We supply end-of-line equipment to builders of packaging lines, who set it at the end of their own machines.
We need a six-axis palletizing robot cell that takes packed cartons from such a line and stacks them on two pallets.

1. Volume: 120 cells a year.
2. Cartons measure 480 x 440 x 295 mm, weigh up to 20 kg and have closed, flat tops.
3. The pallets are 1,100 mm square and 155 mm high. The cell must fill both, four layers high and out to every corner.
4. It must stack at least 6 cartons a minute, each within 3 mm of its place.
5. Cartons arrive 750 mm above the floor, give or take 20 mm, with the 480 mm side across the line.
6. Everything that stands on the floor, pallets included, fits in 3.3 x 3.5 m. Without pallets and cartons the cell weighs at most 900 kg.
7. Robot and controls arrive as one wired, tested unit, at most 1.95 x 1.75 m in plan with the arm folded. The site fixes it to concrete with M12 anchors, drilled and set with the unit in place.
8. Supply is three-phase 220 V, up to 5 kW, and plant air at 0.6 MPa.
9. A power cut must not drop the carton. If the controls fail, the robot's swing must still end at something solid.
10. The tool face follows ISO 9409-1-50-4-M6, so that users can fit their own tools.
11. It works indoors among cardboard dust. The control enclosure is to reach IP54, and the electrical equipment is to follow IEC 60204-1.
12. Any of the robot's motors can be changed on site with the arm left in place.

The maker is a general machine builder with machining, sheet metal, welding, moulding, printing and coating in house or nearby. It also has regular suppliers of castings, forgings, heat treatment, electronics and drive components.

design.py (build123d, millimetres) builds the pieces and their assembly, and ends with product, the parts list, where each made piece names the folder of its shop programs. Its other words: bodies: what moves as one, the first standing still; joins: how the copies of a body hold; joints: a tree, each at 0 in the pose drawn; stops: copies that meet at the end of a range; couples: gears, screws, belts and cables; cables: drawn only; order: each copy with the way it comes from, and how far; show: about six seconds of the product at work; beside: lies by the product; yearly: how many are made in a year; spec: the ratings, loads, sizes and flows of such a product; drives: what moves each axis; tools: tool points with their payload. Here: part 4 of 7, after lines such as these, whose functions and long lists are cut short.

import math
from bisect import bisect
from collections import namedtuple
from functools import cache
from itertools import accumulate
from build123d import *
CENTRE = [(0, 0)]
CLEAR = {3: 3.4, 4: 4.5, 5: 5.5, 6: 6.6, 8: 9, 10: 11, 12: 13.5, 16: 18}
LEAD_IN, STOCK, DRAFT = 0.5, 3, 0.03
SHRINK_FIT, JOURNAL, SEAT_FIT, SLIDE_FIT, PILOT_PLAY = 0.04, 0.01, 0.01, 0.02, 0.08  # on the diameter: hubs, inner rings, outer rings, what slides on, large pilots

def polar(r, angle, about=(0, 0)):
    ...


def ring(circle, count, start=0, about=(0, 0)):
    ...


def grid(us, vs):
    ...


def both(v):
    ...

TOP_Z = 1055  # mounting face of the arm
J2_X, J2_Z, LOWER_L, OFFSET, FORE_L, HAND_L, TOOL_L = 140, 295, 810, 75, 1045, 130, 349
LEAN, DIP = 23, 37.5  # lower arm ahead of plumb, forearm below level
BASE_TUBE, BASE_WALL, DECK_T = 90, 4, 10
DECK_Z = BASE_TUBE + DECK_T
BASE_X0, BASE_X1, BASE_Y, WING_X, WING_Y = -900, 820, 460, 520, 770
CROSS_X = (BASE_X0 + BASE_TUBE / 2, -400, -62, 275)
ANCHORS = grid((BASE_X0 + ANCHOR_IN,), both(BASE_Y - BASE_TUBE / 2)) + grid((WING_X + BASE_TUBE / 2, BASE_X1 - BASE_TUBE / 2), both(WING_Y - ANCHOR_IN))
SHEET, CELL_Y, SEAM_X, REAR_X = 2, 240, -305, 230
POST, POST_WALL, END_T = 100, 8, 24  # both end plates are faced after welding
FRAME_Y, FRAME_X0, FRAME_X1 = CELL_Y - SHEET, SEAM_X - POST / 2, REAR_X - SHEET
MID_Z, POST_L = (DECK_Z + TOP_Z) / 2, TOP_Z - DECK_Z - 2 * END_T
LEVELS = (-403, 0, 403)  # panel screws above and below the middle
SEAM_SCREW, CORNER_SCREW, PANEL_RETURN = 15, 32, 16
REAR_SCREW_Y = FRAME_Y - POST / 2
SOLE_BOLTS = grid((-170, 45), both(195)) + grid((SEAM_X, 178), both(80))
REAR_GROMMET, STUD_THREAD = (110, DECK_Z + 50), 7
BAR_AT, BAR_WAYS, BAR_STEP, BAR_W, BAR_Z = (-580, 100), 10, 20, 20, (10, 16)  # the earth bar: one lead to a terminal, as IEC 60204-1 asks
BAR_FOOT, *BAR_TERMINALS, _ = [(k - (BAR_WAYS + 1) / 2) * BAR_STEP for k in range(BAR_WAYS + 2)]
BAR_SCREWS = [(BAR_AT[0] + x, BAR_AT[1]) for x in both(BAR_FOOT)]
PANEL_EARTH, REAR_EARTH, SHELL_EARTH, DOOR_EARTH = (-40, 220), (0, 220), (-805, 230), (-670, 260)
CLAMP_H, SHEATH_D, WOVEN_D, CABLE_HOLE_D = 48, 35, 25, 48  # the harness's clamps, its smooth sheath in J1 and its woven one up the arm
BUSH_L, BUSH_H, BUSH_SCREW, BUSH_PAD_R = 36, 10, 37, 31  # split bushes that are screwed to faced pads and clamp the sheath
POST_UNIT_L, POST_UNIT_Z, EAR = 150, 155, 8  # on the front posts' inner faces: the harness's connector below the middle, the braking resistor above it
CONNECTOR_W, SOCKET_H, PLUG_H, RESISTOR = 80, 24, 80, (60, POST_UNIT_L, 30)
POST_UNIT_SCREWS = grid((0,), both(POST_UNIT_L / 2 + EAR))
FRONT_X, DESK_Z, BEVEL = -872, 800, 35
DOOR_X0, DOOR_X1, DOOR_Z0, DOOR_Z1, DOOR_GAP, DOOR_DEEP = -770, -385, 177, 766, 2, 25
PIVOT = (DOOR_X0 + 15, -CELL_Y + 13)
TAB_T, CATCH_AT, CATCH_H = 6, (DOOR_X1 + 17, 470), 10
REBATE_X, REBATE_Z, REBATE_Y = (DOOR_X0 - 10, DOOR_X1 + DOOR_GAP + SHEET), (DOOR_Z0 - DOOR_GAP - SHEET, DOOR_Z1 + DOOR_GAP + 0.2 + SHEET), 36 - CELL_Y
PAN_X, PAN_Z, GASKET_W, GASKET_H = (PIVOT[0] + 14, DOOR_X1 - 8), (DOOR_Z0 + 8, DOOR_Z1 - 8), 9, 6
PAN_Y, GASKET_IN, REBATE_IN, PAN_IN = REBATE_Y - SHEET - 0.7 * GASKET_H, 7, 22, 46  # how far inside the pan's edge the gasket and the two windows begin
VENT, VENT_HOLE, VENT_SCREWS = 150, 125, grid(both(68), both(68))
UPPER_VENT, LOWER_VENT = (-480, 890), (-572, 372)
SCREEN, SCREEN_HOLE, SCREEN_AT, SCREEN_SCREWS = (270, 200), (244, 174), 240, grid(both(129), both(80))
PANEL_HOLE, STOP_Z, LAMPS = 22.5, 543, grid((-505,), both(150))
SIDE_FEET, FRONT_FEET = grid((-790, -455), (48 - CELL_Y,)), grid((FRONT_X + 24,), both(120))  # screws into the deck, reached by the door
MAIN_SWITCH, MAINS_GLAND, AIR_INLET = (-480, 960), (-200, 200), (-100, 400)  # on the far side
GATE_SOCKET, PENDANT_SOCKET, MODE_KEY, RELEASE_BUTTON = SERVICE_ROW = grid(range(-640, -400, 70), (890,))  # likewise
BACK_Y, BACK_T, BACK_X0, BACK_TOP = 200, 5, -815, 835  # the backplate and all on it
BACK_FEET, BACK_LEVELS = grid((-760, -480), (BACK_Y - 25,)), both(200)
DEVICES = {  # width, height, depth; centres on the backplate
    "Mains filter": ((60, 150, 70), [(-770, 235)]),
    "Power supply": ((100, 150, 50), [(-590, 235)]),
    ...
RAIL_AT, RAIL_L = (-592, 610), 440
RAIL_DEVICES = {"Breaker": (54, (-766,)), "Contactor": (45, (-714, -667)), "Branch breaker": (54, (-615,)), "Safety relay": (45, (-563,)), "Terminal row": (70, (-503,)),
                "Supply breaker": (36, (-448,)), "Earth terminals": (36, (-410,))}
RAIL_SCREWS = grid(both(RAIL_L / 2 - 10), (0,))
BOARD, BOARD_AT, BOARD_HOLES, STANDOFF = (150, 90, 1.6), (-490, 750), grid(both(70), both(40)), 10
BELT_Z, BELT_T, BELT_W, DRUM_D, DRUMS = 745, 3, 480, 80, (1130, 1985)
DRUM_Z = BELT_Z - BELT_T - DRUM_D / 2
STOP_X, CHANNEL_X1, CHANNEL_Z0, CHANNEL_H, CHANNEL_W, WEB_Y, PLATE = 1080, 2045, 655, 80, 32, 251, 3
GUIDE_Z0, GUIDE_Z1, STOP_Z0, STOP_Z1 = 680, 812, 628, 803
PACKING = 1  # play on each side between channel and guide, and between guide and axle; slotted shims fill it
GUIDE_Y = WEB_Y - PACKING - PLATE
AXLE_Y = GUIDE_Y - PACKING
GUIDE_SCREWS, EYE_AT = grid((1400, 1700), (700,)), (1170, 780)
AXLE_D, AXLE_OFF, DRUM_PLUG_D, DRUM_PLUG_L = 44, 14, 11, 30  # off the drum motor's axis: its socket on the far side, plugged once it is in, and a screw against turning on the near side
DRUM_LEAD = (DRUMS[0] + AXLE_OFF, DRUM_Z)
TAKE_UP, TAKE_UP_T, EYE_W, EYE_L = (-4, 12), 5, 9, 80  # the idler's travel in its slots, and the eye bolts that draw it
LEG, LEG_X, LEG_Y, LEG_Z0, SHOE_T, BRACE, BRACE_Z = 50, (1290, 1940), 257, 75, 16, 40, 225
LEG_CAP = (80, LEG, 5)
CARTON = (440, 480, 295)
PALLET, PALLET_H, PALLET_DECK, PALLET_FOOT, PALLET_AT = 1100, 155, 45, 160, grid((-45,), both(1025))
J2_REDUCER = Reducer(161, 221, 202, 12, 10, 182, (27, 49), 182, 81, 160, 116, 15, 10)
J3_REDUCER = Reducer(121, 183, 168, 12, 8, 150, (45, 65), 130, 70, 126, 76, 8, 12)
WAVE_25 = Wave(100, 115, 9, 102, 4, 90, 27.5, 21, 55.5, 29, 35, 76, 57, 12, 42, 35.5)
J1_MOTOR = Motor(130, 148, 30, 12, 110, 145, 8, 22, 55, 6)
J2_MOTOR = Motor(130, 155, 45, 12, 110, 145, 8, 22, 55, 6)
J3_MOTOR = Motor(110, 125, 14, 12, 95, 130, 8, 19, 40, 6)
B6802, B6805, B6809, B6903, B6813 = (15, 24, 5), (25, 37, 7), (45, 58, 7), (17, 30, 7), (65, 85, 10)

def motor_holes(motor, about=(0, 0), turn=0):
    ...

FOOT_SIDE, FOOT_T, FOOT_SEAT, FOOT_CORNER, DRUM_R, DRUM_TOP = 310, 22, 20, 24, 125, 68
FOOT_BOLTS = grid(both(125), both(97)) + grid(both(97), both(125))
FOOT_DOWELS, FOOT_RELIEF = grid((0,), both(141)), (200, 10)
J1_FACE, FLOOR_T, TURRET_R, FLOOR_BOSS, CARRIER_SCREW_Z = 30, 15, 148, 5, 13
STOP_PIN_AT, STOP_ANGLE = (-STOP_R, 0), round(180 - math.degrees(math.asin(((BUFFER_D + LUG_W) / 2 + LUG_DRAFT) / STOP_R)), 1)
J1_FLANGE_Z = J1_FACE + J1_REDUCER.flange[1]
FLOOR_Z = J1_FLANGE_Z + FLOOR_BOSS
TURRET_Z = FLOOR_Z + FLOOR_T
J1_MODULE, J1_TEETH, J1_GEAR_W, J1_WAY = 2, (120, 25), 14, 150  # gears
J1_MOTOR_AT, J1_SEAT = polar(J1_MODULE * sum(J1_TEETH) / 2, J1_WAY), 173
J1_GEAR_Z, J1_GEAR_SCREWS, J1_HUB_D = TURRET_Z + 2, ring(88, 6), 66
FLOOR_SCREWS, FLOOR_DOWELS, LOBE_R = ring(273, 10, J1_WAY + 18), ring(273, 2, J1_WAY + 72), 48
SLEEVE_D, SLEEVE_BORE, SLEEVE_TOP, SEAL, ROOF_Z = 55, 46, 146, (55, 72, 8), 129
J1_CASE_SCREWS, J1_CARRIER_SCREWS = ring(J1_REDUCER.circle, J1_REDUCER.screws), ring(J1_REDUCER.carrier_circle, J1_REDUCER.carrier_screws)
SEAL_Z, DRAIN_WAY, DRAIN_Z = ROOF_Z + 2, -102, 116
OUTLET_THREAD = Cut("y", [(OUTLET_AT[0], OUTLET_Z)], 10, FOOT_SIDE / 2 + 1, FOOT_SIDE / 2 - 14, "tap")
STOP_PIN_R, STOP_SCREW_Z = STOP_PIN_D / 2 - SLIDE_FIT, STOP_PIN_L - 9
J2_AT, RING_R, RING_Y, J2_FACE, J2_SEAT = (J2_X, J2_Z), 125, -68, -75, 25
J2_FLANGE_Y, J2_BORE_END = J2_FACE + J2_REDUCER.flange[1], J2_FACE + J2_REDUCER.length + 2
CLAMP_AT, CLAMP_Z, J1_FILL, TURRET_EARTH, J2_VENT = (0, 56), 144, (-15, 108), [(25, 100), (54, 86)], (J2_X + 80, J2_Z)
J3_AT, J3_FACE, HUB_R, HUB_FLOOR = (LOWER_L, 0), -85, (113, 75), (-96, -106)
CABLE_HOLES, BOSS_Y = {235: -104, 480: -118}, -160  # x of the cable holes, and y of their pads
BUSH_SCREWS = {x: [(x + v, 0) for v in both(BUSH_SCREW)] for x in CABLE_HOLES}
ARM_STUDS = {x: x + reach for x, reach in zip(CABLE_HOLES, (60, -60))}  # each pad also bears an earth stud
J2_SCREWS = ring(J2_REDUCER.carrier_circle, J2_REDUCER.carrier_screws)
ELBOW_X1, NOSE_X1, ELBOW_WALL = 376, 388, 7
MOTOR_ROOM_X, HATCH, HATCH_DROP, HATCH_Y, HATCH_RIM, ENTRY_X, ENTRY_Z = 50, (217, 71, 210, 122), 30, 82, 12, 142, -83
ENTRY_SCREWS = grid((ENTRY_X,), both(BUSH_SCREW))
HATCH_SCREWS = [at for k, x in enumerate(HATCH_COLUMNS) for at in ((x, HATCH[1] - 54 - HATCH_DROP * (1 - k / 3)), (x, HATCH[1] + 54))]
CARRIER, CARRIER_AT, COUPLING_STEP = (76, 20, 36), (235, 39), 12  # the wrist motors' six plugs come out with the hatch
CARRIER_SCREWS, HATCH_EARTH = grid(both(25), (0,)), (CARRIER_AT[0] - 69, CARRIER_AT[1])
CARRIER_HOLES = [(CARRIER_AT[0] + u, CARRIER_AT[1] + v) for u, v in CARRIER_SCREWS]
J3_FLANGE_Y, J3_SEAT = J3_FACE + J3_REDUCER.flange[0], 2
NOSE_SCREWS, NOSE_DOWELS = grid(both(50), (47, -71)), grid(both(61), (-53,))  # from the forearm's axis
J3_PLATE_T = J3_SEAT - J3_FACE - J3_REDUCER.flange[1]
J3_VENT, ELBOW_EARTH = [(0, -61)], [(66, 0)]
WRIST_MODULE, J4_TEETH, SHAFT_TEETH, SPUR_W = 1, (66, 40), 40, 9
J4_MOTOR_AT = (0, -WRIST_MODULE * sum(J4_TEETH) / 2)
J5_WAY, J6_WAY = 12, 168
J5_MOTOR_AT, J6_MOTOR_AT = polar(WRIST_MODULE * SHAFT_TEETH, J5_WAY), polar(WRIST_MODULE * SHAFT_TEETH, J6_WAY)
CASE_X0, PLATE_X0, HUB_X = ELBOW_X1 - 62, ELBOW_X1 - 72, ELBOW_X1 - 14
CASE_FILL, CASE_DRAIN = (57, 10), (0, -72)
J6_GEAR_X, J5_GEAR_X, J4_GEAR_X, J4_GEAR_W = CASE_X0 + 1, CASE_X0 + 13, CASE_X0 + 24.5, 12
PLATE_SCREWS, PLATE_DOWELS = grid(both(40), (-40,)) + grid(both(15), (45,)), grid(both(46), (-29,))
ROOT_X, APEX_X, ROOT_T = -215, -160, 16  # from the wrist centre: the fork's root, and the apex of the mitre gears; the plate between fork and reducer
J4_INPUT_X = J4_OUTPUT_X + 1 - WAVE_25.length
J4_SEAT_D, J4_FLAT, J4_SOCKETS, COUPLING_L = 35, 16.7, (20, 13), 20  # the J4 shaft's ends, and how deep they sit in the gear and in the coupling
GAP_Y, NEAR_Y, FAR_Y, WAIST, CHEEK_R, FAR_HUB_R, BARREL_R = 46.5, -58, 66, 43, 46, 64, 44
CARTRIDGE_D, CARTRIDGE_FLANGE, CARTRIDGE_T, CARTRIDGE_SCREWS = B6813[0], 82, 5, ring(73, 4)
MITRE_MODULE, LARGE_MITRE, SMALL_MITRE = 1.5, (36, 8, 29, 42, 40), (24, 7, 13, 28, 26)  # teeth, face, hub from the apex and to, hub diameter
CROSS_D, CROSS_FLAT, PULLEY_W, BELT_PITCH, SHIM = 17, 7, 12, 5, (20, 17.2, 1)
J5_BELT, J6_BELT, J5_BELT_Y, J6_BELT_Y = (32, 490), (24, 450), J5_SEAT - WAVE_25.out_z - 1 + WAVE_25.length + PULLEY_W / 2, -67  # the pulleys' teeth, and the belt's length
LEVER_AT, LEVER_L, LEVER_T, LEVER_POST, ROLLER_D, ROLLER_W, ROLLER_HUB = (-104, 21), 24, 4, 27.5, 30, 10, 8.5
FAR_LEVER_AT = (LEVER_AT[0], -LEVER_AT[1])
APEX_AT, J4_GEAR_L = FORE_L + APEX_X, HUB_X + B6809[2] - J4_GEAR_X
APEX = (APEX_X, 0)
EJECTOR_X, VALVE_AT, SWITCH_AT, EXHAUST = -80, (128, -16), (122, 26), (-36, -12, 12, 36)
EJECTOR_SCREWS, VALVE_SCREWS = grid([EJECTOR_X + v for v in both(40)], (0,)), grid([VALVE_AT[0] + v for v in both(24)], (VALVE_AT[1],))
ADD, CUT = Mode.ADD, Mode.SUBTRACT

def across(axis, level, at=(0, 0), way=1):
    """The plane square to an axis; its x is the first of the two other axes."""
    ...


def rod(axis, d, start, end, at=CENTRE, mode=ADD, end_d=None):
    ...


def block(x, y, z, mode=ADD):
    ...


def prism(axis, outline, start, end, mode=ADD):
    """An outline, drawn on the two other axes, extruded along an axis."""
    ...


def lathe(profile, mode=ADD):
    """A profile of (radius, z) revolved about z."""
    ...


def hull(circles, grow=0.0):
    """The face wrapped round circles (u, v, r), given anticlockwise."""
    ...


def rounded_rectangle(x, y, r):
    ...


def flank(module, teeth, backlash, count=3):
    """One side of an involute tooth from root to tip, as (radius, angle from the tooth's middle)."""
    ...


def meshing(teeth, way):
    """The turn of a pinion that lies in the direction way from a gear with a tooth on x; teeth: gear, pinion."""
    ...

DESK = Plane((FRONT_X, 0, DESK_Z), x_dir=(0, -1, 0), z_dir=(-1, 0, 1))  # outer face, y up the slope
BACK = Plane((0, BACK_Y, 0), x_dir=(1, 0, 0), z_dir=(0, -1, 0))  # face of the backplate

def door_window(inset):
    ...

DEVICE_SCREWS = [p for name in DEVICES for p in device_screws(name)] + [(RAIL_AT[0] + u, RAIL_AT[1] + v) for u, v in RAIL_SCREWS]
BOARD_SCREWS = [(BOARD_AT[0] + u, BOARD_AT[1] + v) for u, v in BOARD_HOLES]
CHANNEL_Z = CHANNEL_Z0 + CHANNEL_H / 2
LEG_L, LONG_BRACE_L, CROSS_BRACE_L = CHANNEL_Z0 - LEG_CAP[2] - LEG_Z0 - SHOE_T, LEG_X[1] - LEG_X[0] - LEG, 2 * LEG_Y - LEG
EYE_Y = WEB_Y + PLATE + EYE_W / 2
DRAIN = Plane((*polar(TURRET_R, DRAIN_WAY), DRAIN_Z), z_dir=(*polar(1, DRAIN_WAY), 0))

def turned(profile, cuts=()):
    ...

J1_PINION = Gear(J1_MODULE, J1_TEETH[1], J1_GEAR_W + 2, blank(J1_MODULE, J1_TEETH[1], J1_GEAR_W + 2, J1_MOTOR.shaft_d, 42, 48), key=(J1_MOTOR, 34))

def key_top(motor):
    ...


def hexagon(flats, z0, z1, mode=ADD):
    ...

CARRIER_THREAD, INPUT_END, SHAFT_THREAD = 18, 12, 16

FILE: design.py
@cache
def motor_rotor(motor):
    with BuildPart() as rotor:
        rod("z", motor.shaft_d, -motor.shaft, motor.body - 1)
        rod("z", motor.side * 0.5, motor.flange_t + 5.3, motor.body * 0.55 - 0.3)
        block((0, key_top(motor)), both(motor.key / 2), (1 - motor.shaft, -12))
        if motor in (J2_MOTOR, J3_MOTOR):
            rod("z", 6, -motor.shaft, SHAFT_THREAD - motor.shaft, mode=CUT)
    return rotor.part


def flat_bore(z0, z1, screw_z, d=CROSS_D, flat=CROSS_FLAT):
    """Slides on a shaft's end, and is driven by its flat; a set screw bears on the flat."""
    prism("z", Face(Wire.make_circle((d + JOURNAL + SLIDE_FIT) / 2)) & Face.make_rect(2 * d, 2 * d, Plane((flat + SLIDE_FIT - d, 0, 0))), z0, z1, CUT)
    rod("x", 4, 0, 30, [(0, screw_z)], CUT)


def hub_screw_z(size):
    return size[3] - 3.2


@cache
def mitre(size, bore=CROSS_D, flat=CROSS_FLAT):
    """A straight mitre gear with its apex at the origin and a tooth on x."""
    teeth, face, front, back, hub_d = size
    r, lean = MITRE_MODULE * teeth / 2, math.sqrt(0.5)
    toe, side = 1 - face * lean / r, flank(MITRE_MODULE, teeth / lean, 0.15, 4)
    heel = lambda h, y=0: Vector(r + h * lean, y, r - h * lean)
    section = [(rho * math.cos(a) - r / lean, rho * math.sin(a)) for rho, a in side]
    section = [(-2 * MITRE_MODULE, section[0][1]), *section]
    outline = [heel(h, -y) for h, y in section] + [heel(h, y) for h, y in section[::-1]]
    tooth = Solid.make_loft([Wire.make_polygon([p * f for p in outline]) for f in (toe, 1)], ruled=True)
    root, rim = heel(-1.3 * MITRE_MODULE), heel(-3 * MITRE_MODULE)
    dish = [(root.X * toe - 4, root.Z * toe), (root.X * toe - 4, front)] if front > root.Z * toe + 1 else []
    with BuildPart() as wheel:
        lathe([(0, front if dish else root.Z * toe - 0.3), *[(u + 0.5, z - 0.3 * (z < front)) for u, z in dish[::-1]], (root.X * toe - 0.3, root.Z * toe - 0.3), (root.X + 0.3, root.Z + 0.3),
               (rim.X + 0.6, rim.Z + 0.3), (hub_d / 2, rim.Z + 0.3), (hub_d / 2, back), (0, back)])
        add([tooth.rotate(Axis.Z, 360 * k / teeth) for k in range(teeth)])
        flat_bore(0, back, hub_screw_z(size), bore, flat)
    return wheel.part


def pitch_r(teeth):
    return teeth * BELT_PITCH / math.tau


BELT_LAND, BELT_BACK, BELT_TOOTH = 0.57, 1.17, [(0.55, 1.8), (1.15, 1.2), (1.35, 0)]  # HTD 5M


@cache
def pulley(teeth, on_reducer=False):
    """HTD 5M for a 9 mm belt, about its middle, with a groove on x."""
    r, half = pitch_r(teeth) - BELT_LAND, PULLEY_W / 2
    groove = [(-1.7, 0), (-1.45, 1.4), (-0.75, 2.15), (0.75, 2.15), (1.45, 1.4), (1.7, 0)]
    outline = [polar(r - depth, 360 * k / teeth + math.degrees(u / r)) for k in range(teeth) for u, depth in groove]
    with BuildPart() as wheel:
        prism("z", Face(Wire.make_polygon([(*p, 0) for p in outline])), 1 - half, half - 1)
        for way in (-1, 1):
            rod("z", 2 * r + 4, way * (half - 1), way * half)
        if on_reducer:
            rod("z", WAVE_25.bore - SLIDE_FIT, -half, -half - 3)  # pilot, which shuts the hollow shaft against the tilting body's grease
            rod("z", CLEAR[3], -half, half, ring(WAVE_25.in_circle, 6), CUT)
            rod("z", 42, 0, half, mode=CUT)
        else:
            flat_bore(-half, half, 0)
    return wheel.part


def belt_legs(belt, swing):
    """The pitch line, clockwise from the first pulley, with the lever swung so far in: its first heading, and each leg's length and curvature."""
    r, wide, span = pitch_r(belt[0]), ROLLER_D / 2 + BELT_BACK, -APEX_X
    x, y = polar(LEVER_L, -swing, (LEVER_AT[0] + span, LEVER_AT[1]))
    down, up = (math.asin((r + wide) / math.hypot(u, y)) - math.atan2(y, u) for u in (x, span - x))
    first, second = (math.sqrt(u * u + y * y - (r + wide) ** 2) for u in (x, span - x))
    return -down, [(first, 0), (wide * (down + up), 1 / wide), (second, 0), (r * (math.pi + up), -1 / r), (span, 0), (r * (math.pi + down), -1 / r)]


@cache
def lever_swing(belt):
    """The angle at which the roller has taken up the belt's length."""
    low, high = 0, 60
    for _ in range(30):
        swing = (low + high) / 2
        low, high = (swing, high) if sum(length for length, _ in belt_legs(belt, swing)[1]) < belt[1] else (low, swing)
    return swing


def belt_point(belt, s, out):
    """So far along the pitch line, and so far toward the belt's back."""
    heading, legs = belt_legs(belt, lever_swing(belt))
    normal = lambda a: Vector(-math.sin(a), math.cos(a))
    point, s = normal(heading) * pitch_r(belt[0]), s % belt[1]
    for length, bend in legs:
        step = min(s, length)
        point += (normal(heading) - normal(heading + step * bend)) / bend if bend else Vector(math.cos(heading), math.sin(heading)) * step
        heading, s = heading + step * bend, s - step
    return point + normal(heading) * out


def belt_corners(belt):
    return [0, *accumulate(length for length, _ in belt_legs(belt, lever_swing(belt))[1])]


def pulley_turns(belt):
    """The turns that bring a groove of each pulley under a tooth of the belt."""
    teeth = belt_point(belt, 0, 0), belt_point(belt, BELT_PITCH * math.ceil(belt_corners(belt)[3] / BELT_PITCH), 0) + Vector(APEX_X, 0)
    return [math.degrees(math.atan2(p.Y, p.X)) for p in teeth]


@cache
def timing_belt(belt):
    """Round its first pulley at the origin, under the roller, and round its second on x."""
    corners, tooth = belt_corners(belt), [(-u, h) for u, h in BELT_TOOTH[::-1]] + BELT_TOOTH
    legs = [[belt_point(belt, s, BELT_BACK) for s in (a, (a + b) / 2, b)] for a, b in zip(corners, corners[1:])]
    back = Wire([Edge.make_three_point_arc(*leg) if k % 2 else Edge.make_line(*leg[::2]) for k, leg in enumerate(legs)])
    inside = Wire.make_polygon([belt_point(belt, s + u, -BELT_LAND - h) for s in range(0, belt[1], BELT_PITCH) for u, h in tooth])
    with BuildPart() as loop:
        prism("z", Face(back, [inside]), -4.5, 4.5)
    return loop.part


# Panel parts: the panel's outer face is z = 0.
NECK, NECK_L = 22, 16


def panel_part(outside, neck=NECK, bore=0):
    with BuildPart() as part:
        lathe([(bore / 2, -NECK_L), (neck / 2, -NECK_L), (neck / 2, 0), *outside, (bore / 2, outside[-1][1])])
    return part.part


@cache
def make_lamp():
    with BuildPart() as lamp:
        Sphere(32, arc_size1=0, align=(Align.CENTER, Align.CENTER, Align.MIN))
        add(lamp.part.moved(Pos(0, 0, 8)), mode=Mode.REPLACE)
        rod("z", 64, 0, 8)
        rod("z", NECK, 0, -NECK_L)
    return lamp.part


@cache
def make_stop_collar():
    return panel_part([(42, 0), (42, 24), (39, 30), (16, 30)])


@cache
def make_stop_head():
    return turned([(0, 30), (14, 30), (14, 33), (34, 33), (34, 45), (31, 50), (18, 53), (0, 54)])


@cache
def make_contact_block():
    with BuildPart() as contacts:
        block(both(20), both(20), (0, -55))
        rod("z", NECK, 0, -NECK_L, mode=CUT)
    return contacts.part


@cache
def make_switch_handle():
    with BuildPart() as handle:
        add(panel_part([(32, 0), (32, 10), (24, 12)]))
        block(both(24), both(6), (12, 32))
    return handle.part


@cache
def make_panel_socket():
    with BuildPart() as socket:
        add(panel_part([(15, 0), (15, 3), (11.5, 3), (11.5, 18)]))
        rod("z", 17, 6, 18, mode=CUT)
    return socket.part


@cache
def make_mode_key():
    with BuildPart() as head:
        add(panel_part([(15, 0), (15, 10), (13, 12)]))
        block(both(11), both(1), (12, 36))
    return head.part


@cache
def make_release_button():
    with BuildPart() as head:
        add(panel_part([(15, 0), (15, 14)]))
        rod("z", 24, 8, 14, mode=CUT)  # guard
    return head.part


@cache
def make_gland():
    with BuildPart() as gland:
        add(panel_part([(13, 0), (13, 24), (10, 28)], 25, 15))
        hexagon(30, 0, 6)
        rod("z", 15, -NECK_L, 28, mode=CUT)
    return gland.part


@cache
def make_air_inlet():
    return panel_part([(15, 0), (15, 8), (9, 8), (9, 30)], bore=8)


@cache
def make_regulator():
    with BuildPart() as unit:
        add(make_contact_block())
        rod("y", 34, -20, -95, [(0, -32)])  # bowl of the filter
        rod("y", 28, 20, 50, [(0, -32)])
    return unit.part


@cache
def make_sensor_lens():
    return panel_part([(14, 0), (14, 1.5)])


@cache
def make_screen():
    with BuildPart() as screen:
        prism("z", rounded_rectangle(*[both(v / 2) for v in SCREEN], 4), 0, 8)
        prism("z", rounded_rectangle(*[both(v / 2 - 22) for v in SCREEN], 1), 7.7, 8, CUT)
        prism("z", rounded_rectangle(*[both(v / 2 - 1) for v in SCREEN_HOLE], 3), 0, -36)
        rod("z", 4, 0, 6.5, SCREEN_SCREWS, CUT)
    return screen.part


@cache
def vent(fan):
    with BuildPart() as grille:
        prism("z", rounded_rectangle(both(VENT / 2), both(VENT / 2), 4), 0, 16)
        block(both(VENT / 2), (-VENT / 2 + 4, -VENT / 2 + 12), (16, 21))  # drip lip
        block(both(VENT_HOLE / 2 - 1), both(VENT_HOLE / 2 - 1), (0, -52 if fan else -14))
        rod("z", 114, 6, -52, mode=CUT)
        for y in range(-52, 60, 11):
            block(both(60), (y - 2.5, y + 2.5), (6, 16), CUT)
        if fan:
            rod("z", 44, -20, -52)
            for turn in range(0, 360, 72):
                add(Solid.make_box(38.5, 22, 2, Plane((20, -11, -38))).rotate(Axis((0, 0, -37), (1, 0, 0)), 30).rotate(Axis.Z, turn))
        rod("z", 4, 0, 10, VENT_SCREWS, CUT)
    return grille.part


def ears(width, height):
    block(both(width / 2), both(height / 2 + 2 * EAR), (0, 3))
    rod("z", CLEAR[5], 0, 3, grid((0,), both(height / 2 + EAR)), CUT)


@cache
def device(name):
    """A unit with two ears, cooling slots and a row of terminals."""
    width, height, depth = DEVICES[name][0] if name in DEVICES else RESISTOR
    with BuildPart() as unit:
        block(both(width / 2), both(height / 2), (0, depth))
        ears(width, height)
        block((4 - width / 2, 16 - width / 2), both(height / 2 - 12), (depth, depth + 8))
        for z in range(8, depth // 2, 8):
            block((width / 2 - 12, width / 2), both(height / 2), (z, z + 4), CUT)
    return unit.part


@cache
def make_harness_socket():
    with BuildPart() as housing:
        prism("z", rounded_rectangle(both(CONNECTOR_W / 2), both(POST_UNIT_L / 2), 6), 0, SOCKET_H)
        ears(CONNECTOR_W - 20, POST_UNIT_L)
    return housing.part


@cache
def make_harness_plug():
    with BuildPart() as hood:
        prism("z", rounded_rectangle(both(CONNECTOR_W / 2), both(POST_UNIT_L / 2), 6), SOCKET_H, PLUG_H)
        chamfer(hood.edges().group_by(Axis.Z)[-1], 5)
        for way in (-1, 1):  # locking levers
            block((way * CONNECTOR_W / 2, way * (CONNECTOR_W / 2 + 4)), both(40), (SOCKET_H + 2, SOCKET_H + 22))
    return hood.part


@cache
def make_plug_carrier():
    length, width, depth = CARRIER
    with BuildPart() as carrier:
        block(both(length / 2), both(width / 2), (0, depth))
        for k in range(-2, 3):
            block((k * COUPLING_STEP - 0.5, k * COUPLING_STEP + 0.5), both(width / 2), (12, depth), CUT)
        rod("z", 4, 0, 9, CARRIER_SCREWS, CUT)
    return carrier.part


RAIL_H, RAIL_DEEP = 7.5, 70


@cache
def make_rail():
    """EN 60715 top-hat rail, 35 x 7.5."""
    with BuildPart() as rail:
        block(both(RAIL_L / 2), both(13.5), (0, RAIL_H))
        block(both(RAIL_L / 2), both(17.5), (RAIL_H - 1, RAIL_H))
        block(both(RAIL_L / 2), both(12.5), (1, RAIL_H), CUT)
        rod("z", CLEAR[5], 0, 1, RAIL_SCREWS, CUT)
    return rail.part


@cache
def rail_device(name):
    half = RAIL_DEVICES[name][0] / 2
    with BuildPart() as unit:
        block(both(half), both(42), (3, RAIL_DEEP - 18))
        block(both(half), both(23), (3, RAIL_DEEP))
        block(both(half), both(15), (3, RAIL_H), CUT)
        block(both(half), both(17.5), (RAIL_H - 1, RAIL_H), CUT)
        rod("z", 5, RAIL_DEEP - 18, RAIL_DEEP - 24, grid((-half / 2, half / 2), both(33)), CUT)  # terminal screws
    return unit.part


@cache
def make_standoff():
    with BuildPart() as post:
        hexagon(5.5, 0, STANDOFF)
        rod("z", 3, 0, -6)
        rod("z", 3, STANDOFF, STANDOFF - 6, mode=CUT)
    return post.part


@cache
def make_harness_clamp(sheath):
    bore = sheath + 1
    with BuildPart() as clamp:
        rod("z", 6, 0, -7)
        hexagon(14, 0, CLAMP_H - bore / 2 - 2)
        rod("x", bore + 10, -10, 10, [(0, CLAMP_H)])
        rod("x", bore, -10, 10, [(0, CLAMP_H)], CUT)
    return clamp.part


@cache
def earth_stud(thread=0):
    """thread: what is screwed in under it; without one it is welded on."""
    with BuildPart() as stud:
        rod("z", 6, -thread, 17)
        rod("z", 18, 0, 5)  # collar, bare of paint
        rod("z", 12, 5, 8)  # ring terminal
        rod("z", 11, 8, 9)  # toothed washer
        hexagon(10, 9, 14)
    return stud.part


@cache
def make_earth_bar():
    """Its two brass feet stand on bare steel."""
    feet, terminals, top = grid(both(BAR_FOOT), (0,)), grid(BAR_TERMINALS, (0,)), BAR_Z[1]
    with BuildPart() as bar:
        block(both(BAR_FOOT - BAR_STEP / 2), both(BAR_W / 2), BAR_Z)
        rod("z", 16, 0, BAR_Z[0], feet)
        rod("z", CLEAR[6], 0, top, feet, CUT)
        rod("z", 11, top, top + 3, terminals)  # ring terminal and toothed washer
        rod("z", 8.5, top + 3, top + 7, terminals)
    return bar.part


@cache
def make_catch():
    """A switch that lies against the cabinet's side and reaches round the rebate, to hold the door's pan by a magnet."""
    skin, pan, back = (y - PIVOT[1] for y in (-FRAME_Y, PAN_Y, REBATE_Y + 2))
    nose = PAN_X[1] - PAN_IN + 2 - CATCH_AT[0]
    with BuildPart() as catch:
        block(both(9), (skin, back + 12), (0, CATCH_H))
        block((nose, 0), (back, back + 12), (0, CATCH_H))
        block((nose, nose + 18), (pan, back), (0, CATCH_H))
        rod("z", CLEAR[6], 0, CATCH_H, mode=CUT)
    return catch.part


@cache
def make_door_gasket():
    with BuildPart() as gasket:
        prism("y", door_window(GASKET_IN) - door_window(GASKET_IN + GASKET_W), REBATE_Y - SHEET, REBATE_Y - SHEET - GASKET_H)
    return gasket.part


@cache
def make_eye_bolt():
    """DIN 444 M8; the eye lies about z, the shank along x."""
    with BuildPart() as bolt:
        rod("z", 18, 0, EYE_W)
        rod("x", 8, 0, EYE_L, [(0, EYE_W / 2)])
        rod("z", 8.2, 0, EYE_W, mode=CUT)
    return bolt.part


@cache
def make_levelling_foot():
    with BuildPart() as foot:
        lathe([(0, 0), (45, 0), (45, 10), (38, 20), (16, 30), (8, 30), (8, 130), (0, 130)])
        hexagon(22, 30, 42)
    return foot.part


@cache
def drum_axle(driven):
    with BuildPart() as axle:
        rod("z", AXLE_D, -AXLE_Y, AXLE_Y)
        rod("z", 60, -150, 150)
        for way in (-1, 1):
            rod("z", 8, way * AXLE_Y, way * (AXLE_Y - 20), mode=CUT)
        if driven:
            rod("z", 5, -AXLE_Y, 10 - AXLE_Y, [(AXLE_OFF, 0)], CUT)
            rod("z", 8, AXLE_Y, AXLE_Y - 10, [(AXLE_OFF, 0)], CUT)
    return axle.part


@cache
def make_drum_shell():
    half, r = AXLE_Y - 1, AXLE_D / 2 + 0.05
    return turned([(r, -half), (DRUM_D / 2, -half), (DRUM_D / 2, half), (r, half), (r, 150.3), (31, 150.3), (31, -150.3), (r, -150.3)])


@cache
def make_conveyor_belt():
    drums = [(x, DRUM_Z, DRUM_D / 2) for x in DRUMS]
    with BuildPart() as belt:
        prism("y", Face(hull(drums, BELT_T).outer_wire(), [hull(drums).outer_wire()]), -BELT_W / 2, BELT_W / 2)
    return belt.part


@cache
def make_ejector():
    with BuildPart() as ejector:
        block(both(48), both(15), (0, 8))
        block(both(34), both(15), (0, 21))
        rod("z", CLEAR[4], 0, 8, [(x - EJECTOR_X, y) for x, y in EJECTOR_SCREWS], CUT)
        rod("z", 12, 0, 14, mode=CUT)  # vacuum port
        rod("x", 6, -34, 34, [(0, 14)], CUT)  # air in, exhaust out
    return ejector.part


@cache
def make_valve():
    with BuildPart() as valve:
        block(both(30), both(14), (0, 6))
        block(both(18), both(14), (0, 32))
        rod("y", 22, -14, 14, [(0, 32)])
        rod("z", CLEAR[4], 0, 6, grid(both(24), (0,)), CUT)
    return valve.part


@cache
def make_vacuum_switch():
    with BuildPart() as switch:
        block(both(15), both(15), (0, 36))
        rod("z", 16, 0, -8)
    return switch.part


@cache
def make_fitting():
    return turned([(1.2, -4), (2.5, -4), (2.5, 0), (5, 0), (5, 8), (1.2, 8)])


@cache
def make_carton():
    with BuildPart() as carton:
        block(both(CARTON[0] / 2), both(CARTON[1] / 2), (0, CARTON[2]))
    return carton.part


@cache
def make_pallet():
    step, low = (PALLET - PALLET_FOOT) / 2, PALLET_H - PALLET_DECK
    with BuildSketch() as lattice:
        with Locations(Rot(0, 0, -45)):
            with GridLocations(86, 86, 4, 5):
                Rectangle(72, 72)
        Rectangle(0.39 * PALLET, 0.39 * PALLET, mode=Mode.INTERSECT)
    with BuildPart() as pallet:
        with BuildSketch(Plane.XY.offset(low)):
            Rectangle(PALLET, PALLET)
            with GridLocations(step, step, 2, 2):
                add(lattice.sketch, mode=CUT)
        extrude(amount=PALLET_DECK)
        with BuildSketch():
            with GridLocations(step, step, 3, 3):
                Rectangle(PALLET_FOOT, PALLET_FOOT)
        extrude(amount=low)
        with BuildSketch():
            with GridLocations(step, 0, 3, 1):
                Rectangle(14, PALLET)
            with GridLocations(0, step, 1, 3):
                Rectangle(PALLET, 14)
        extrude(amount=74, mode=CUT)
        with BuildSketch(Plane.XY.offset(8)):
            with GridLocations(step, step, 3, 3):
                with GridLocations(88, 88, 2, 2):
                    Rectangle(46, 46)
        extrude(amount=PALLET_H, mode=CUT)
    return pallet.part


# ======== Where everything stands
CELL, FLIP = Location(), Rot(180, 0, 0)
FOOT = Pos(0, 0, TOP_Z)
LOWER = FOOT * Pos(J2_X, 0, J2_Z) * Rot(0, LEAN - 90, 0)
ELBOW = LOWER * Pos(LOWER_L, 0, 0) * Rot(0, 90 - LEAN + DIP, 0)
FORE = ELBOW * Pos(0, 0, OFFSET)
WRIST = FORE * Pos(FORE_L, 0, 0)
HAND = WRIST * Rot(0, 90 - DIP, 0)
GRIP = Pos((HAND * Pos(HAND_L + TOOL_L, 0, 0)).position)


def on(frame, axis, level, at=CENTRE, way=1, turn=0):
    """Places on a plane of the frame, with the piece's z along the axis."""
    return [frame * across(axis, level, p, way).location * Rot(0, 0, turn) for p in at]


def on_back(at, height=0):
    return on(BACK.location, "z", height, at)


def on_rail(name):
    return on_back(grid(RAIL_DEVICES[name][1], RAIL_AT[1:]))


def on_key(place, pinion, length):
    motor, height = pinion.key
    return on(place, "x", key_top(motor) + length, [(0, height)])


def on_flat(place, height, length, flat=CROSS_FLAT):
    return on(place, "x", flat + length, [(0, height)])


def behind(gear, shaft):
    """The place of a shaft that ends in this mitre gear, flat to flat."""
    return gear * Pos(0, 0, APEX_AT - shaft.steps[0][0]) * FLIP


def in_cartridge(frame, seat, ends):
    return [frame * Pos(0, 0, seat + z) for z in (ends[0], ends[1] - B6903[2])]


def mitre_mate(frame, turn, way, size):
    """The place of the mitre gear that lies in the direction way from one that is turned by turn in the frame."""
    return frame * Plane((0, 0, 0), x_dir=(0, 0, 1), z_dir=(*polar(1, way), 0)).location * Rot(0, 0, way - turn + 180 / size[0])


TUBE_Z, SCREW_Z = (BASE_TUBE / 2,), [MID_Z + z for z in LEVELS]
PANEL_SCREWS = grid((SEAM_X + SEAM_SCREW, FRAME_X1 - POST / 2 + CORNER_SCREW), SCREW_Z)
TABS = [(PIVOT[0], REBATE_Z[0] - TAB_T), (PIVOT[0], REBATE_Z[1]), CATCH_AT]
LEGS, DRUM_AT = grid(LEG_X, both(LEG_Y)), grid(DRUMS, (DRUM_Z,))
[J1_PINION_AT] = on(FOOT, "z", J1_GEAR_Z - 1, [J1_MOTOR_AT], turn=meshing(J1_TEETH, J1_WAY))
[J4_SPINDLE] = on(FORE, "x", 0, [J4_MOTOR_AT], turn=meshing(J4_TEETH, -90))
[J5_SPINDLE] = on(FORE, "x", 0, [J5_MOTOR_AT], turn=meshing((SHAFT_TEETH, SHAFT_TEETH), J5_WAY))
[J6_SPINDLE] = on(FORE, "x", 0, [J6_MOTOR_AT], turn=meshing((SHAFT_TEETH, SHAFT_TEETH), J6_WAY))
J4_PINION_AT = J4_SPINDLE * Pos(0, 0, J4_GEAR_X + J4_GEAR_W) * FLIP
J5_PINION_AT = J5_SPINDLE * Pos(0, 0, J5_GEAR_X + SPUR_W) * FLIP
J6_PINION_AT = J6_SPINDLE * Pos(0, 0, J6_GEAR_X)
J5_TURNS, J6_TURNS = pulley_turns(J5_BELT), pulley_turns(J6_BELT)
[J5_CROSS], [J5_INPUT] = on(WRIST, "y", 0, [APEX]), on(WRIST, "y", 0, turn=J5_TURNS[1])
J6_CROSS, J6_IDLER = on(WRIST, "y", 0, [APEX, (0, 0)], -1)
J5_CROSS_END, J6_CROSS_END, J6_IDLER_END = [at * Rot(0, 0, turn) for at, turn in zip((J5_CROSS, J6_CROSS, J6_IDLER), (J5_TURNS[0], *J6_TURNS))]
J5_MITRE, J6_MITRE = mitre_mate(J5_CROSS, J5_TURNS[0], 180, LARGE_MITRE), mitre_mate(J6_CROSS, J6_TURNS[0], 180, SMALL_MITRE)
J6_INPUT = mitre_mate(J6_IDLER, J6_TURNS[1], DIP - 90, SMALL_MITRE)
[J4_GEAR_AT], [J4_COUPLING] = on(FORE, "x", J4_GEAR_X), on(FORE, "x", J4_INPUT_X - COUPLING_L)
[J5_LEVER], [J6_LEVER] = on(WRIST, "y", FAR_Y + LEVER_POST, [FAR_LEVER_AT], 1, -lever_swing(J5_BELT)), on(WRIST, "y", NEAR_Y, [LEVER_AT], -1, -lever_swing(J6_BELT))
J5_ROLLER, J6_ROLLER = [at * Pos(LEVER_L, 0, LEVER_T) for at in (J5_LEVER, J6_LEVER)]
NEAR_SEAT, FAR_SEAT = -NEAR_Y - CARTRIDGE_T, FAR_Y - CARTRIDGE_T
[CONNECTOR_AT], [RESISTOR_AT] = [on(CELL, "y", way * (FRAME_Y - POST), [(SEAM_X, MID_Z + way * POST_UNIT_Z)], -way) for way in (-1, 1)]

PLACES = {
    # Base and pedestal
    "Deck": on(CELL, "z", BASE_TUBE),
    "Long tube": on(CELL, "x", (BASE_X0 + WING_X) / 2, grid(both(BASE_Y - BASE_TUBE / 2), TUBE_Z), turn=-90),
    "Cross tube": on(CELL, "y", 0, grid(CROSS_X, TUBE_Z)),
    "Wing tube": on(CELL, "y", 0, grid((WING_X + BASE_TUBE / 2, BASE_X1 - BASE_TUBE / 2), TUBE_Z), turn=180),
    "Deck plug": on(CELL, "z", DECK_Z, ANCHORS),
    "Sole plate": on(CELL, "z", DECK_Z),
    "Front post": [Pos(SEAM_X, way * REAR_SCREW_Y, MID_Z) * Rot(90 + way * 90, 0, 0) for way in (-1, 1)],
    "Rear post": [Pos(FRAME_X1 - POST / 2, way * REAR_SCREW_Y, MID_Z) * Rot(90 + way * 90, 0, 0) for way in (-1, 1)],
    "Crown plate": on(CELL, "z", TOP_Z - END_T),
    "Sole bolt": on(CELL, "z", DECK_Z + END_T, SOLE_BOLTS),
    "Sole nut": on(CELL, "z", BASE_TUBE, SOLE_BOLTS, -1, 30),
    "Near panel": on(CELL, "y", -CELL_Y, [(0, MID_Z)]),
    "Far panel": on(CELL, "y", CELL_Y, [(0, MID_Z)], -1),
    "Rear panel": on(CELL, "x", FRAME_X1, [(0, MID_Z)]),
    "Near panel screw": on(CELL, "y", -CELL_Y, PANEL_SCREWS, -1),
    "Far panel screw": on(CELL, "y", CELL_Y, PANEL_SCREWS),
    "Rear panel screw": on(CELL, "x", REAR_X, grid(both(REAR_SCREW_Y), SCREW_Z)),
    "Mains gland": on(CELL, "y", CELL_Y, [MAINS_GLAND]),
    "Conveyor gland": on(CELL, "x", REAR_X, [REAR_GROMMET]),
    "Mains gland nut": on(CELL, "y", FRAME_Y, [MAINS_GLAND], -1),

    "Conveyor gland nut": on(CELL, "x", FRAME_X1, [REAR_GROMMET], -1),
    "Air inlet": on(CELL, "y", CELL_Y, [AIR_INLET]),
    "Filter regulator": on(CELL, "y", FRAME_Y, [AIR_INLET], turn=180),
    "Base clamp": on(CELL, "y", POST - FRAME_Y, [(SEAM_X, MID_Z)], turn=90),
    "Harness socket": [CONNECTOR_AT],
    "Harness plug": [CONNECTOR_AT],
    "Socket screw": on(CONNECTOR_AT, "z", 3, POST_UNIT_SCREWS),
    "Braking resistor": [RESISTOR_AT],
    "Resistor screw": on(RESISTOR_AT, "z", 3, POST_UNIT_SCREWS),
    "Earth bar": on(CELL, "z", DECK_Z, [BAR_AT]),
    "Earth bar screw": on(CELL, "z", DECK_Z + BAR_Z[1], BAR_SCREWS),
    "Near panel earth": on(CELL, "y", -FRAME_Y, [PANEL_EARTH]),
    "Far panel earth": on(CELL, "y", FRAME_Y, [PANEL_EARTH], -1),
    "Rear panel earth": on(CELL, "x", FRAME_X1, [REAR_EARTH], -1),
    "Shell earth": on(CELL, "y", -FRAME_Y, [SHELL_EARTH]),
    "Door earth": on(CELL, "y", -FRAME_Y, [DOOR_EARTH]),
    # Cabinet
    "Cabinet front": [CELL],
    "Near side": [CELL],
    "Far side": [CELL],
    "Door rebate": [CELL],
    "Door gasket": [CELL],
    "Door tab": [Pos(x, PIVOT[1], z) for x, z in TABS],
    "Door": [CELL],
    "Door pan": [CELL],
    "Door washer": [Pos(*PIVOT, z) for z in (DOOR_Z0 - DOOR_GAP, DOOR_Z1)],
    "Lower pivot": on(CELL, "z", TABS[0][1], [PIVOT], -1),
    "Upper pivot": on(CELL, "z", TABS[1][1] + TAB_T, [PIVOT]),
    "Door switch": on(CELL, "z", CATCH_AT[1] + TAB_T, [(CATCH_AT[0], PIVOT[1])]),
    "Switch screw": on(CELL, "z", CATCH_AT[1] + TAB_T + CATCH_H, [(CATCH_AT[0], PIVOT[1])]),
    "Near seam screw": on(CELL, "y", -CELL_Y, grid((SEAM_X - SEAM_SCREW,), SCREW_Z), -1),
    "Far seam screw": on(CELL, "y", CELL_Y, grid((SEAM_X - SEAM_SCREW,), SCREW_Z)),
    "Cabinet screw": on(CELL, "z", DECK_Z + SHEET, SIDE_FEET + FRONT_FEET),
    "Touchscreen": on(DESK.location, "z", 0, [(0, SCREEN_AT)]),
    "Screen screw": on(DESK.location * Pos(0, SCREEN_AT), "z", -SHEET, SCREEN_SCREWS, -1),
    "Red lamp": on(CELL, "z", TOP_Z, LAMPS[1:]),
    "Green lamp": on(CELL, "z", TOP_Z, LAMPS[:1]),
    "Lamp nut": on(CELL, "z", TOP_Z - SHEET, LAMPS, -1),
    "Stop collar": on(CELL, "x", FRONT_X, [(0, STOP_Z)], -1),
    "Stop head": on(CELL, "x", FRONT_X, [(0, STOP_Z)], -1),
    "Stop contacts": on(CELL, "x", FRONT_X + SHEET, [(0, STOP_Z)], -1),
    "Main switch handle": on(CELL, "y", CELL_Y, [MAIN_SWITCH]),
    "Main switch": on(CELL, "y", FRAME_Y, [MAIN_SWITCH]),
    "Gate socket": on(CELL, "y", CELL_Y, [GATE_SOCKET]),
    "Pendant socket": on(CELL, "y", CELL_Y, [PENDANT_SOCKET]),
    "Socket nut": on(CELL, "y", FRAME_Y, [GATE_SOCKET, PENDANT_SOCKET], -1),
    "Mode key": on(CELL, "y", CELL_Y, [MODE_KEY]),
    "Release button": on(CELL, "y", CELL_Y, [RELEASE_BUTTON]),
    "Service contacts": on(CELL, "y", FRAME_Y, [MODE_KEY, RELEASE_BUTTON]),
    "Exit filter": on(CELL, "y", -CELL_Y, [UPPER_VENT], -1),
    "Exit filter screw": on(Pos(UPPER_VENT[0], 0, UPPER_VENT[1]), "y", -FRAME_Y, VENT_SCREWS),
    "Filter fan": on(CELL, "y", -CELL_Y, [LOWER_VENT], -1),
    "Filter fan screw": on(Pos(LOWER_VENT[0], 0, LOWER_VENT[1]), "y", -FRAME_Y, VENT_SCREWS),
    "Backplate": [CELL],
    "Backplate foot screw": on(CELL, "z", DECK_Z + BACK_T, BACK_FEET),
    "Backplate post screw": on(CELL, "x", FRAME_X0 - BACK_T, [(BACK_FEET[0][1], MID_Z + z) for z in BACK_LEVELS], -1),
    "Mains filter": on_back(DEVICES["Mains filter"][1]),
    "Power supply": on_back(DEVICES["Power supply"][1]),
    "Battery box": on_back(DEVICES["Battery box"][1]),
    "Large drive": on_back(DEVICES["Large drive"][1]),
    "Small drive": on_back(DEVICES["Small drive"][1]),
    "Controller": on_back(DEVICES["Controller"][1]),
    "Device screw": on_back(DEVICE_SCREWS[:-2], 3),
    "Rail": on_back([RAIL_AT]),
    "Rail screw": on_back(DEVICE_SCREWS[-2:], 1),
    "Breaker": on_rail("Breaker"),
    "Contactor": on_rail("Contactor"),
    "Branch breaker": on_rail("Branch breaker"),
    "Safety relay": on_rail("Safety relay"),
    "Terminal row": on_rail("Terminal row"),
    "Supply breaker": on_rail("Supply breaker"),
    "Earth terminals": on_rail("Earth terminals"),
    "Board standoff": on_back(BOARD_SCREWS),
    "Brake board": on_back([BOARD_AT], STANDOFF),
    "Board screw": on_back(BOARD_SCREWS, STANDOFF + BOARD[2]),
    # Conveyor, pallets and carton
    "Near channel": on(CELL, "y", -WEB_Y, [(0, CHANNEL_Z)], -1),
    "Far channel": on(CELL, "y", WEB_Y, [(0, CHANNEL_Z)]),
    "Leg": on(CELL, "z", LEG_Z0 + SHOE_T + LEG_L / 2, LEGS),
    "Leg cap": on(CELL, "z", CHANNEL_Z0 - LEG_CAP[2], LEGS),
    "Leg shoe": on(CELL, "z", LEG_Z0, LEGS),
    "Long brace": on(CELL, "x", sum(LEG_X) / 2, grid(both(LEG_Y), (BRACE_Z,))),
    "Cross brace": on(CELL, "y", 0, grid(LEG_X, (BRACE_Z,))),
    "Levelling foot": on(CELL, "z", 0, LEGS),
    "Foot lock nut": on(CELL, "z", LEG_Z0, LEGS, -1),
    "Take-up plate": [Pos(CHANNEL_X1 + TAKE_UP_T * (way < 0), way * EYE_Y, DRUM_Z) * across("x", 0).location * Rot(0, 90 - way * 90, 0) for way in (-1, 1)],
    "Eye bolt": [at for way in (-1, 1) for at in on(CELL, "y", way * (WEB_Y + PLATE), DRUM_AT[1:], way)],
    "Take-up nut": on(CELL, "x", CHANNEL_X1 + TAKE_UP_T, grid(both(EYE_Y), (DRUM_Z,))),
    "Idler screw": [at for way in (-1, 1) for at in on(CELL, "y", way * (WEB_Y + PLATE + EYE_W), DRUM_AT[1:], way)],
    "Axle stop screw": on(CELL, "y", -WEB_Y - PLATE, [DRUM_LEAD], -1),
    "Near guide": on(CELL, "y", -GUIDE_Y, way=-1),
    "Far guide": on(CELL, "y", GUIDE_Y + PLATE, way=-1),
    "Slider bed": on(CELL, "z", BELT_Z - BELT_T, way=-1),
    "End stop": on(CELL, "x", STOP_X + PLATE, [(0, STOP_Z0)], -1, 180),
    "Guide shim": [at for y in (WEB_Y, PACKING - WEB_Y) for at in on(CELL, "y", y, GUIDE_SCREWS + DRUM_AT, -1)],
    "Axle shim": [at for y in (GUIDE_Y, -AXLE_Y) for at in on(CELL, "y", y, DRUM_AT, -1)],
    "Stop shim": [at for y in (PACKING - WEB_Y, -AXLE_Y) for at in on(CELL, "y", y, [DRUM_LEAD], -1)],
    "Near guide screw": on(CELL, "y", -WEB_Y - PLATE, GUIDE_SCREWS + DRUM_AT[:1], -1),
    "Far guide screw": on(CELL, "y", WEB_Y + PLATE, GUIDE_SCREWS + DRUM_AT[:1]),
    "Near guide nut": on(CELL, "y", -GUIDE_Y, GUIDE_SCREWS),
    "Far guide nut": on(CELL, "y", GUIDE_Y, GUIDE_SCREWS, -1),
    "Drum motor axle": on(CELL, "y", 0, DRUM_AT[:1]),
    "Drum motor shell": on(CELL, "y", 0, DRUM_AT[:1]),
    "Drum plug": on(CELL, "y", AXLE_Y, [DRUM_LEAD]),
    "Idler axle": on(CELL, "y", 0, DRUM_AT[1:]),
    "Idler shell": on(CELL, "y", 0, DRUM_AT[1:]),
    "Conveyor belt": [CELL],
    "Sensor lens": on(CELL, "y", GUIDE_Y, [EYE_AT], -1),
    "Carton sensor": on(CELL, "y", GUIDE_Y + PLATE, [EYE_AT], -1),
    "Pallet": on(CELL, "z", 0, PALLET_AT),
    "Carton": [Pos(GRIP.position.X, 0, BELT_Z)],
    # Foot and J1
    "Foot": [FOOT],
    "Foot bolt": on(FOOT, "z", FOOT_SEAT, FOOT_BOLTS),
    "Foot dowel": on(FOOT, "z", -20, FOOT_DOWELS),
    "Foot drain plug": on(FOOT, "y", FOOT_SIDE / 2 - 1, OUTLET_THREAD.at),
    "Cable sleeve": on(FOOT, "z", FOOT_RELIEF[1]),
    "Sleeve bush": on(FOOT, "z", SLEEVE_TOP) + on(FOOT, "z", FOOT_RELIEF[1], way=-1),
    "J1 reducer carrier": on(FOOT, "z", J1_FACE),
    "J1 reducer case": on(FOOT, "z", J1_FACE),
    "J1 reducer input": on(FOOT, "z", J1_FACE),
    "J1 carrier O-ring": on(FOOT, "z", J1_FACE - 1),
    "J1 case O-ring": on(FOOT, "z", J1_FLANGE_Z + 1),
    "J1 carrier screw": on(FOOT, "z", CARRIER_SCREW_Z, J1_CARRIER_SCREWS, -1),
    "J1 case screw": on(FOOT, "z", TURRET_Z - 11, J1_CASE_SCREWS),
    "Turret floor": [FOOT],
    "Floor screw": on(FOOT, "z", FLOOR_Z + 8.5, FLOOR_SCREWS, -1),
    "Floor dowel": on(FOOT, "z", FLOOR_Z + 1, FLOOR_DOWELS),
    "J1 stop pin": on(FOOT, "z", FLOOR_Z, [STOP_PIN_AT], -1),
    "Stop buffer": on(FOOT, "z", FLOOR_Z, [STOP_PIN_AT], -1),
    "Stop pin screw": on(FOOT, "z", FLOOR_Z - STOP_SCREW_Z, [STOP_PIN_AT], -1),
    "Centre gear": on(FOOT, "z", J1_GEAR_Z),
    "Centre gear screw": on(FOOT, "z", J1_GEAR_Z + 7, J1_GEAR_SCREWS),
    "Turret": [FOOT],
    "Sleeve seal": on(FOOT, "z", SEAL_Z),
    "Turret clamp": on(FOOT, "z", CLAMP_Z, [CLAMP_AT], turn=90),
    "Ring clamp": on(FOOT, "x", J2_X + RING_R, [(0, J2_Z)], turn=45),
    "Turret earth": on(FOOT, "z", CLAMP_Z, TURRET_EARTH),
    "J1 fill plug": on(FOOT, "z", CLAMP_Z, [J1_FILL]),
    "Drain plug": [FOOT * DRAIN.location],
    "J1 motor": on(FOOT, "z", J1_SEAT, [J1_MOTOR_AT], turn=J1_WAY - 90),
    "J1 motor rotor": [J1_PINION_AT * Pos(0, 0, J1_SEAT - J1_GEAR_Z + 1)],
    "J1 motor screw": on(FOOT, "z", J1_SEAT + J1_MOTOR.flange_t, motor_holes(J1_MOTOR, J1_MOTOR_AT, J1_WAY)),
    "J1 O-ring": on(FOOT, "z", J1_SEAT - 1, [J1_MOTOR_AT]),
    "J1 pinion": [J1_PINION_AT],
    "J1 set screw": on_key(J1_PINION_AT, J1_PINION, 8),
    # J2 and the lower arm
    "J2 reducer case": on(FOOT, "y", J2_FACE, [J2_AT]),
    "J2 reducer carrier": on(LOWER, "y", J2_FACE),
    "J2 reducer input": on(FOOT, "y", J2_FACE, [J2_AT]),
    "J2 case screw": on(FOOT, "y", J2_FACE + J2_REDUCER.flange[0], ring(J2_REDUCER.circle, 12, 0, J2_AT), -1),
    "J2 carrier screw": on(LOWER, "y", HUB_FLOOR[0], J2_SCREWS, -1),
    "J2 case O-ring": on(FOOT, "y", J2_FLANGE_Y + 1, [J2_AT]),
    "J2 carrier O-ring": on(LOWER, "y", J2_FACE - 1),
    "J2 vent plug": on(FOOT, "y", J2_SEAT, [J2_VENT]),
    "J2 motor": on(FOOT, "y", J2_SEAT, [J2_AT], turn=-90),
    "J2 motor rotor": on(FOOT, "y", J2_SEAT, [J2_AT]),
    "J2 lock washer": on(FOOT, "y", J2_FACE + INPUT_END, [J2_AT], -1),
    "J2 draw screw": on(FOOT, "y", J2_FACE + INPUT_END - 1, [J2_AT], -1),
    "J2 motor screw": on(FOOT, "y", J2_SEAT + J2_MOTOR.flange_t, motor_holes(J2_MOTOR, J2_AT)),
    "J2 O-ring": on(FOOT, "y", J2_SEAT - 1, [J2_AT]),
    "Lower arm": [LOWER],
    "Grease plug": on(LOWER, "y", HUB_FLOOR[0] - STOCK, way=-1) + on(LOWER, "y", BOSS_Y, [J3_AT], -1),
    "Arm bush": [at * Rot(Z=90) for x, y in CABLE_HOLES.items() for at in on(LOWER, "y", y, [(x, 0)])],
    "Arm bush screw": [at for x, y in CABLE_HOLES.items() for at in on(LOWER, "y", y + BUSH_H, BUSH_SCREWS[x])],
    "Arm earth": [at for x, y in CABLE_HOLES.items() for at in on(LOWER, "y", y, [(ARM_STUDS[x], 0)])],
    # J3 and the elbow
    "J3 reducer carrier": on(LOWER, "y", J3_FACE, [J3_AT]),
    "J3 reducer case": on(ELBOW, "y", J3_FACE),
    "J3 reducer input": on(ELBOW, "y", J3_FACE),
    "J3 carrier screw": on(LOWER, "y", HUB_FLOOR[1], ring(J3_REDUCER.carrier_circle, 8, 0, J3_AT), -1),
    "J3 case screw": on(ELBOW, "y", J3_SEAT - J3_PLATE_T + 12, ring(J3_REDUCER.circle, 12)),
    "J3 motor plate": on(ELBOW, "y", J3_SEAT - J3_PLATE_T),
    "J3 carrier O-ring": on(LOWER, "y", J3_FACE - 1, [J3_AT]),
    "J3 case O-ring": on(ELBOW, "y", J3_SEAT - J3_PLATE_T + 1),
    "J3 vent plug": on(ELBOW, "y", J3_SEAT, [(x, -y) for x, y in J3_VENT]),
    "Elbow earth": on(ELBOW, "y", J3_SEAT, ELBOW_EARTH),
    "J3 motor": on(ELBOW, "y", J3_SEAT, turn=90),
    "J3 motor rotor": on(ELBOW, "y", J3_SEAT),
    "J3 lock washer": on(ELBOW, "y", J3_FACE + INPUT_END, way=-1),
    "J3 draw screw": on(ELBOW, "y", J3_FACE + INPUT_END - 1, way=-1),
    "J3 motor screw": on(ELBOW, "y", J3_SEAT + J3_MOTOR.flange_t, motor_holes(J3_MOTOR)),
    "J3 O-ring": on(ELBOW, "y", J3_SEAT - 1),
    "Elbow housing": [ELBOW],
    "Elbow bush": on(ELBOW, "z", ENTRY_Z, [(ENTRY_X, 0)], -1),
    "Elbow bush screw": on(ELBOW, "z", ENTRY_Z - BUSH_H, ENTRY_SCREWS, -1),
    "Elbow hatch": on(ELBOW, "y", HATCH_Y + PLATE, way=-1),
    "Hatch screw": on(ELBOW, "y", HATCH_Y + PLATE, HATCH_SCREWS),
    "Plug carrier": on(ELBOW, "y", HATCH_Y, [CARRIER_AT], -1),
    "Plug carrier screw": on(ELBOW, "y", HATCH_Y + PLATE, CARRIER_HOLES),
    "Hatch earth": on(ELBOW, "y", HATCH_Y, [HATCH_EARTH], -1),
    # Wrist motors, gear case and J4
    "Gear case": [FORE],
    "Gear case screw": on(FORE, "x", NOSE_X1, NOSE_SCREWS),
    "Gear case dowel": on(FORE, "x", ELBOW_X1 - 9, NOSE_DOWELS),
    "Gear case plug": on(FORE, "x", NOSE_X1, [CASE_FILL, CASE_DRAIN]),
    "Motor plate": [FORE],
    "Motor plate screw": on(FORE, "x", PLATE_X0, PLATE_SCREWS, -1),
    "Motor plate dowel": on(FORE, "x", CASE_X0 - 8, PLATE_DOWELS),
    "J4 motor": on(FORE, "x", PLATE_X0, [J4_MOTOR_AT], -1),
    "J5 motor": on(FORE, "x", PLATE_X0, [J5_MOTOR_AT], -1),
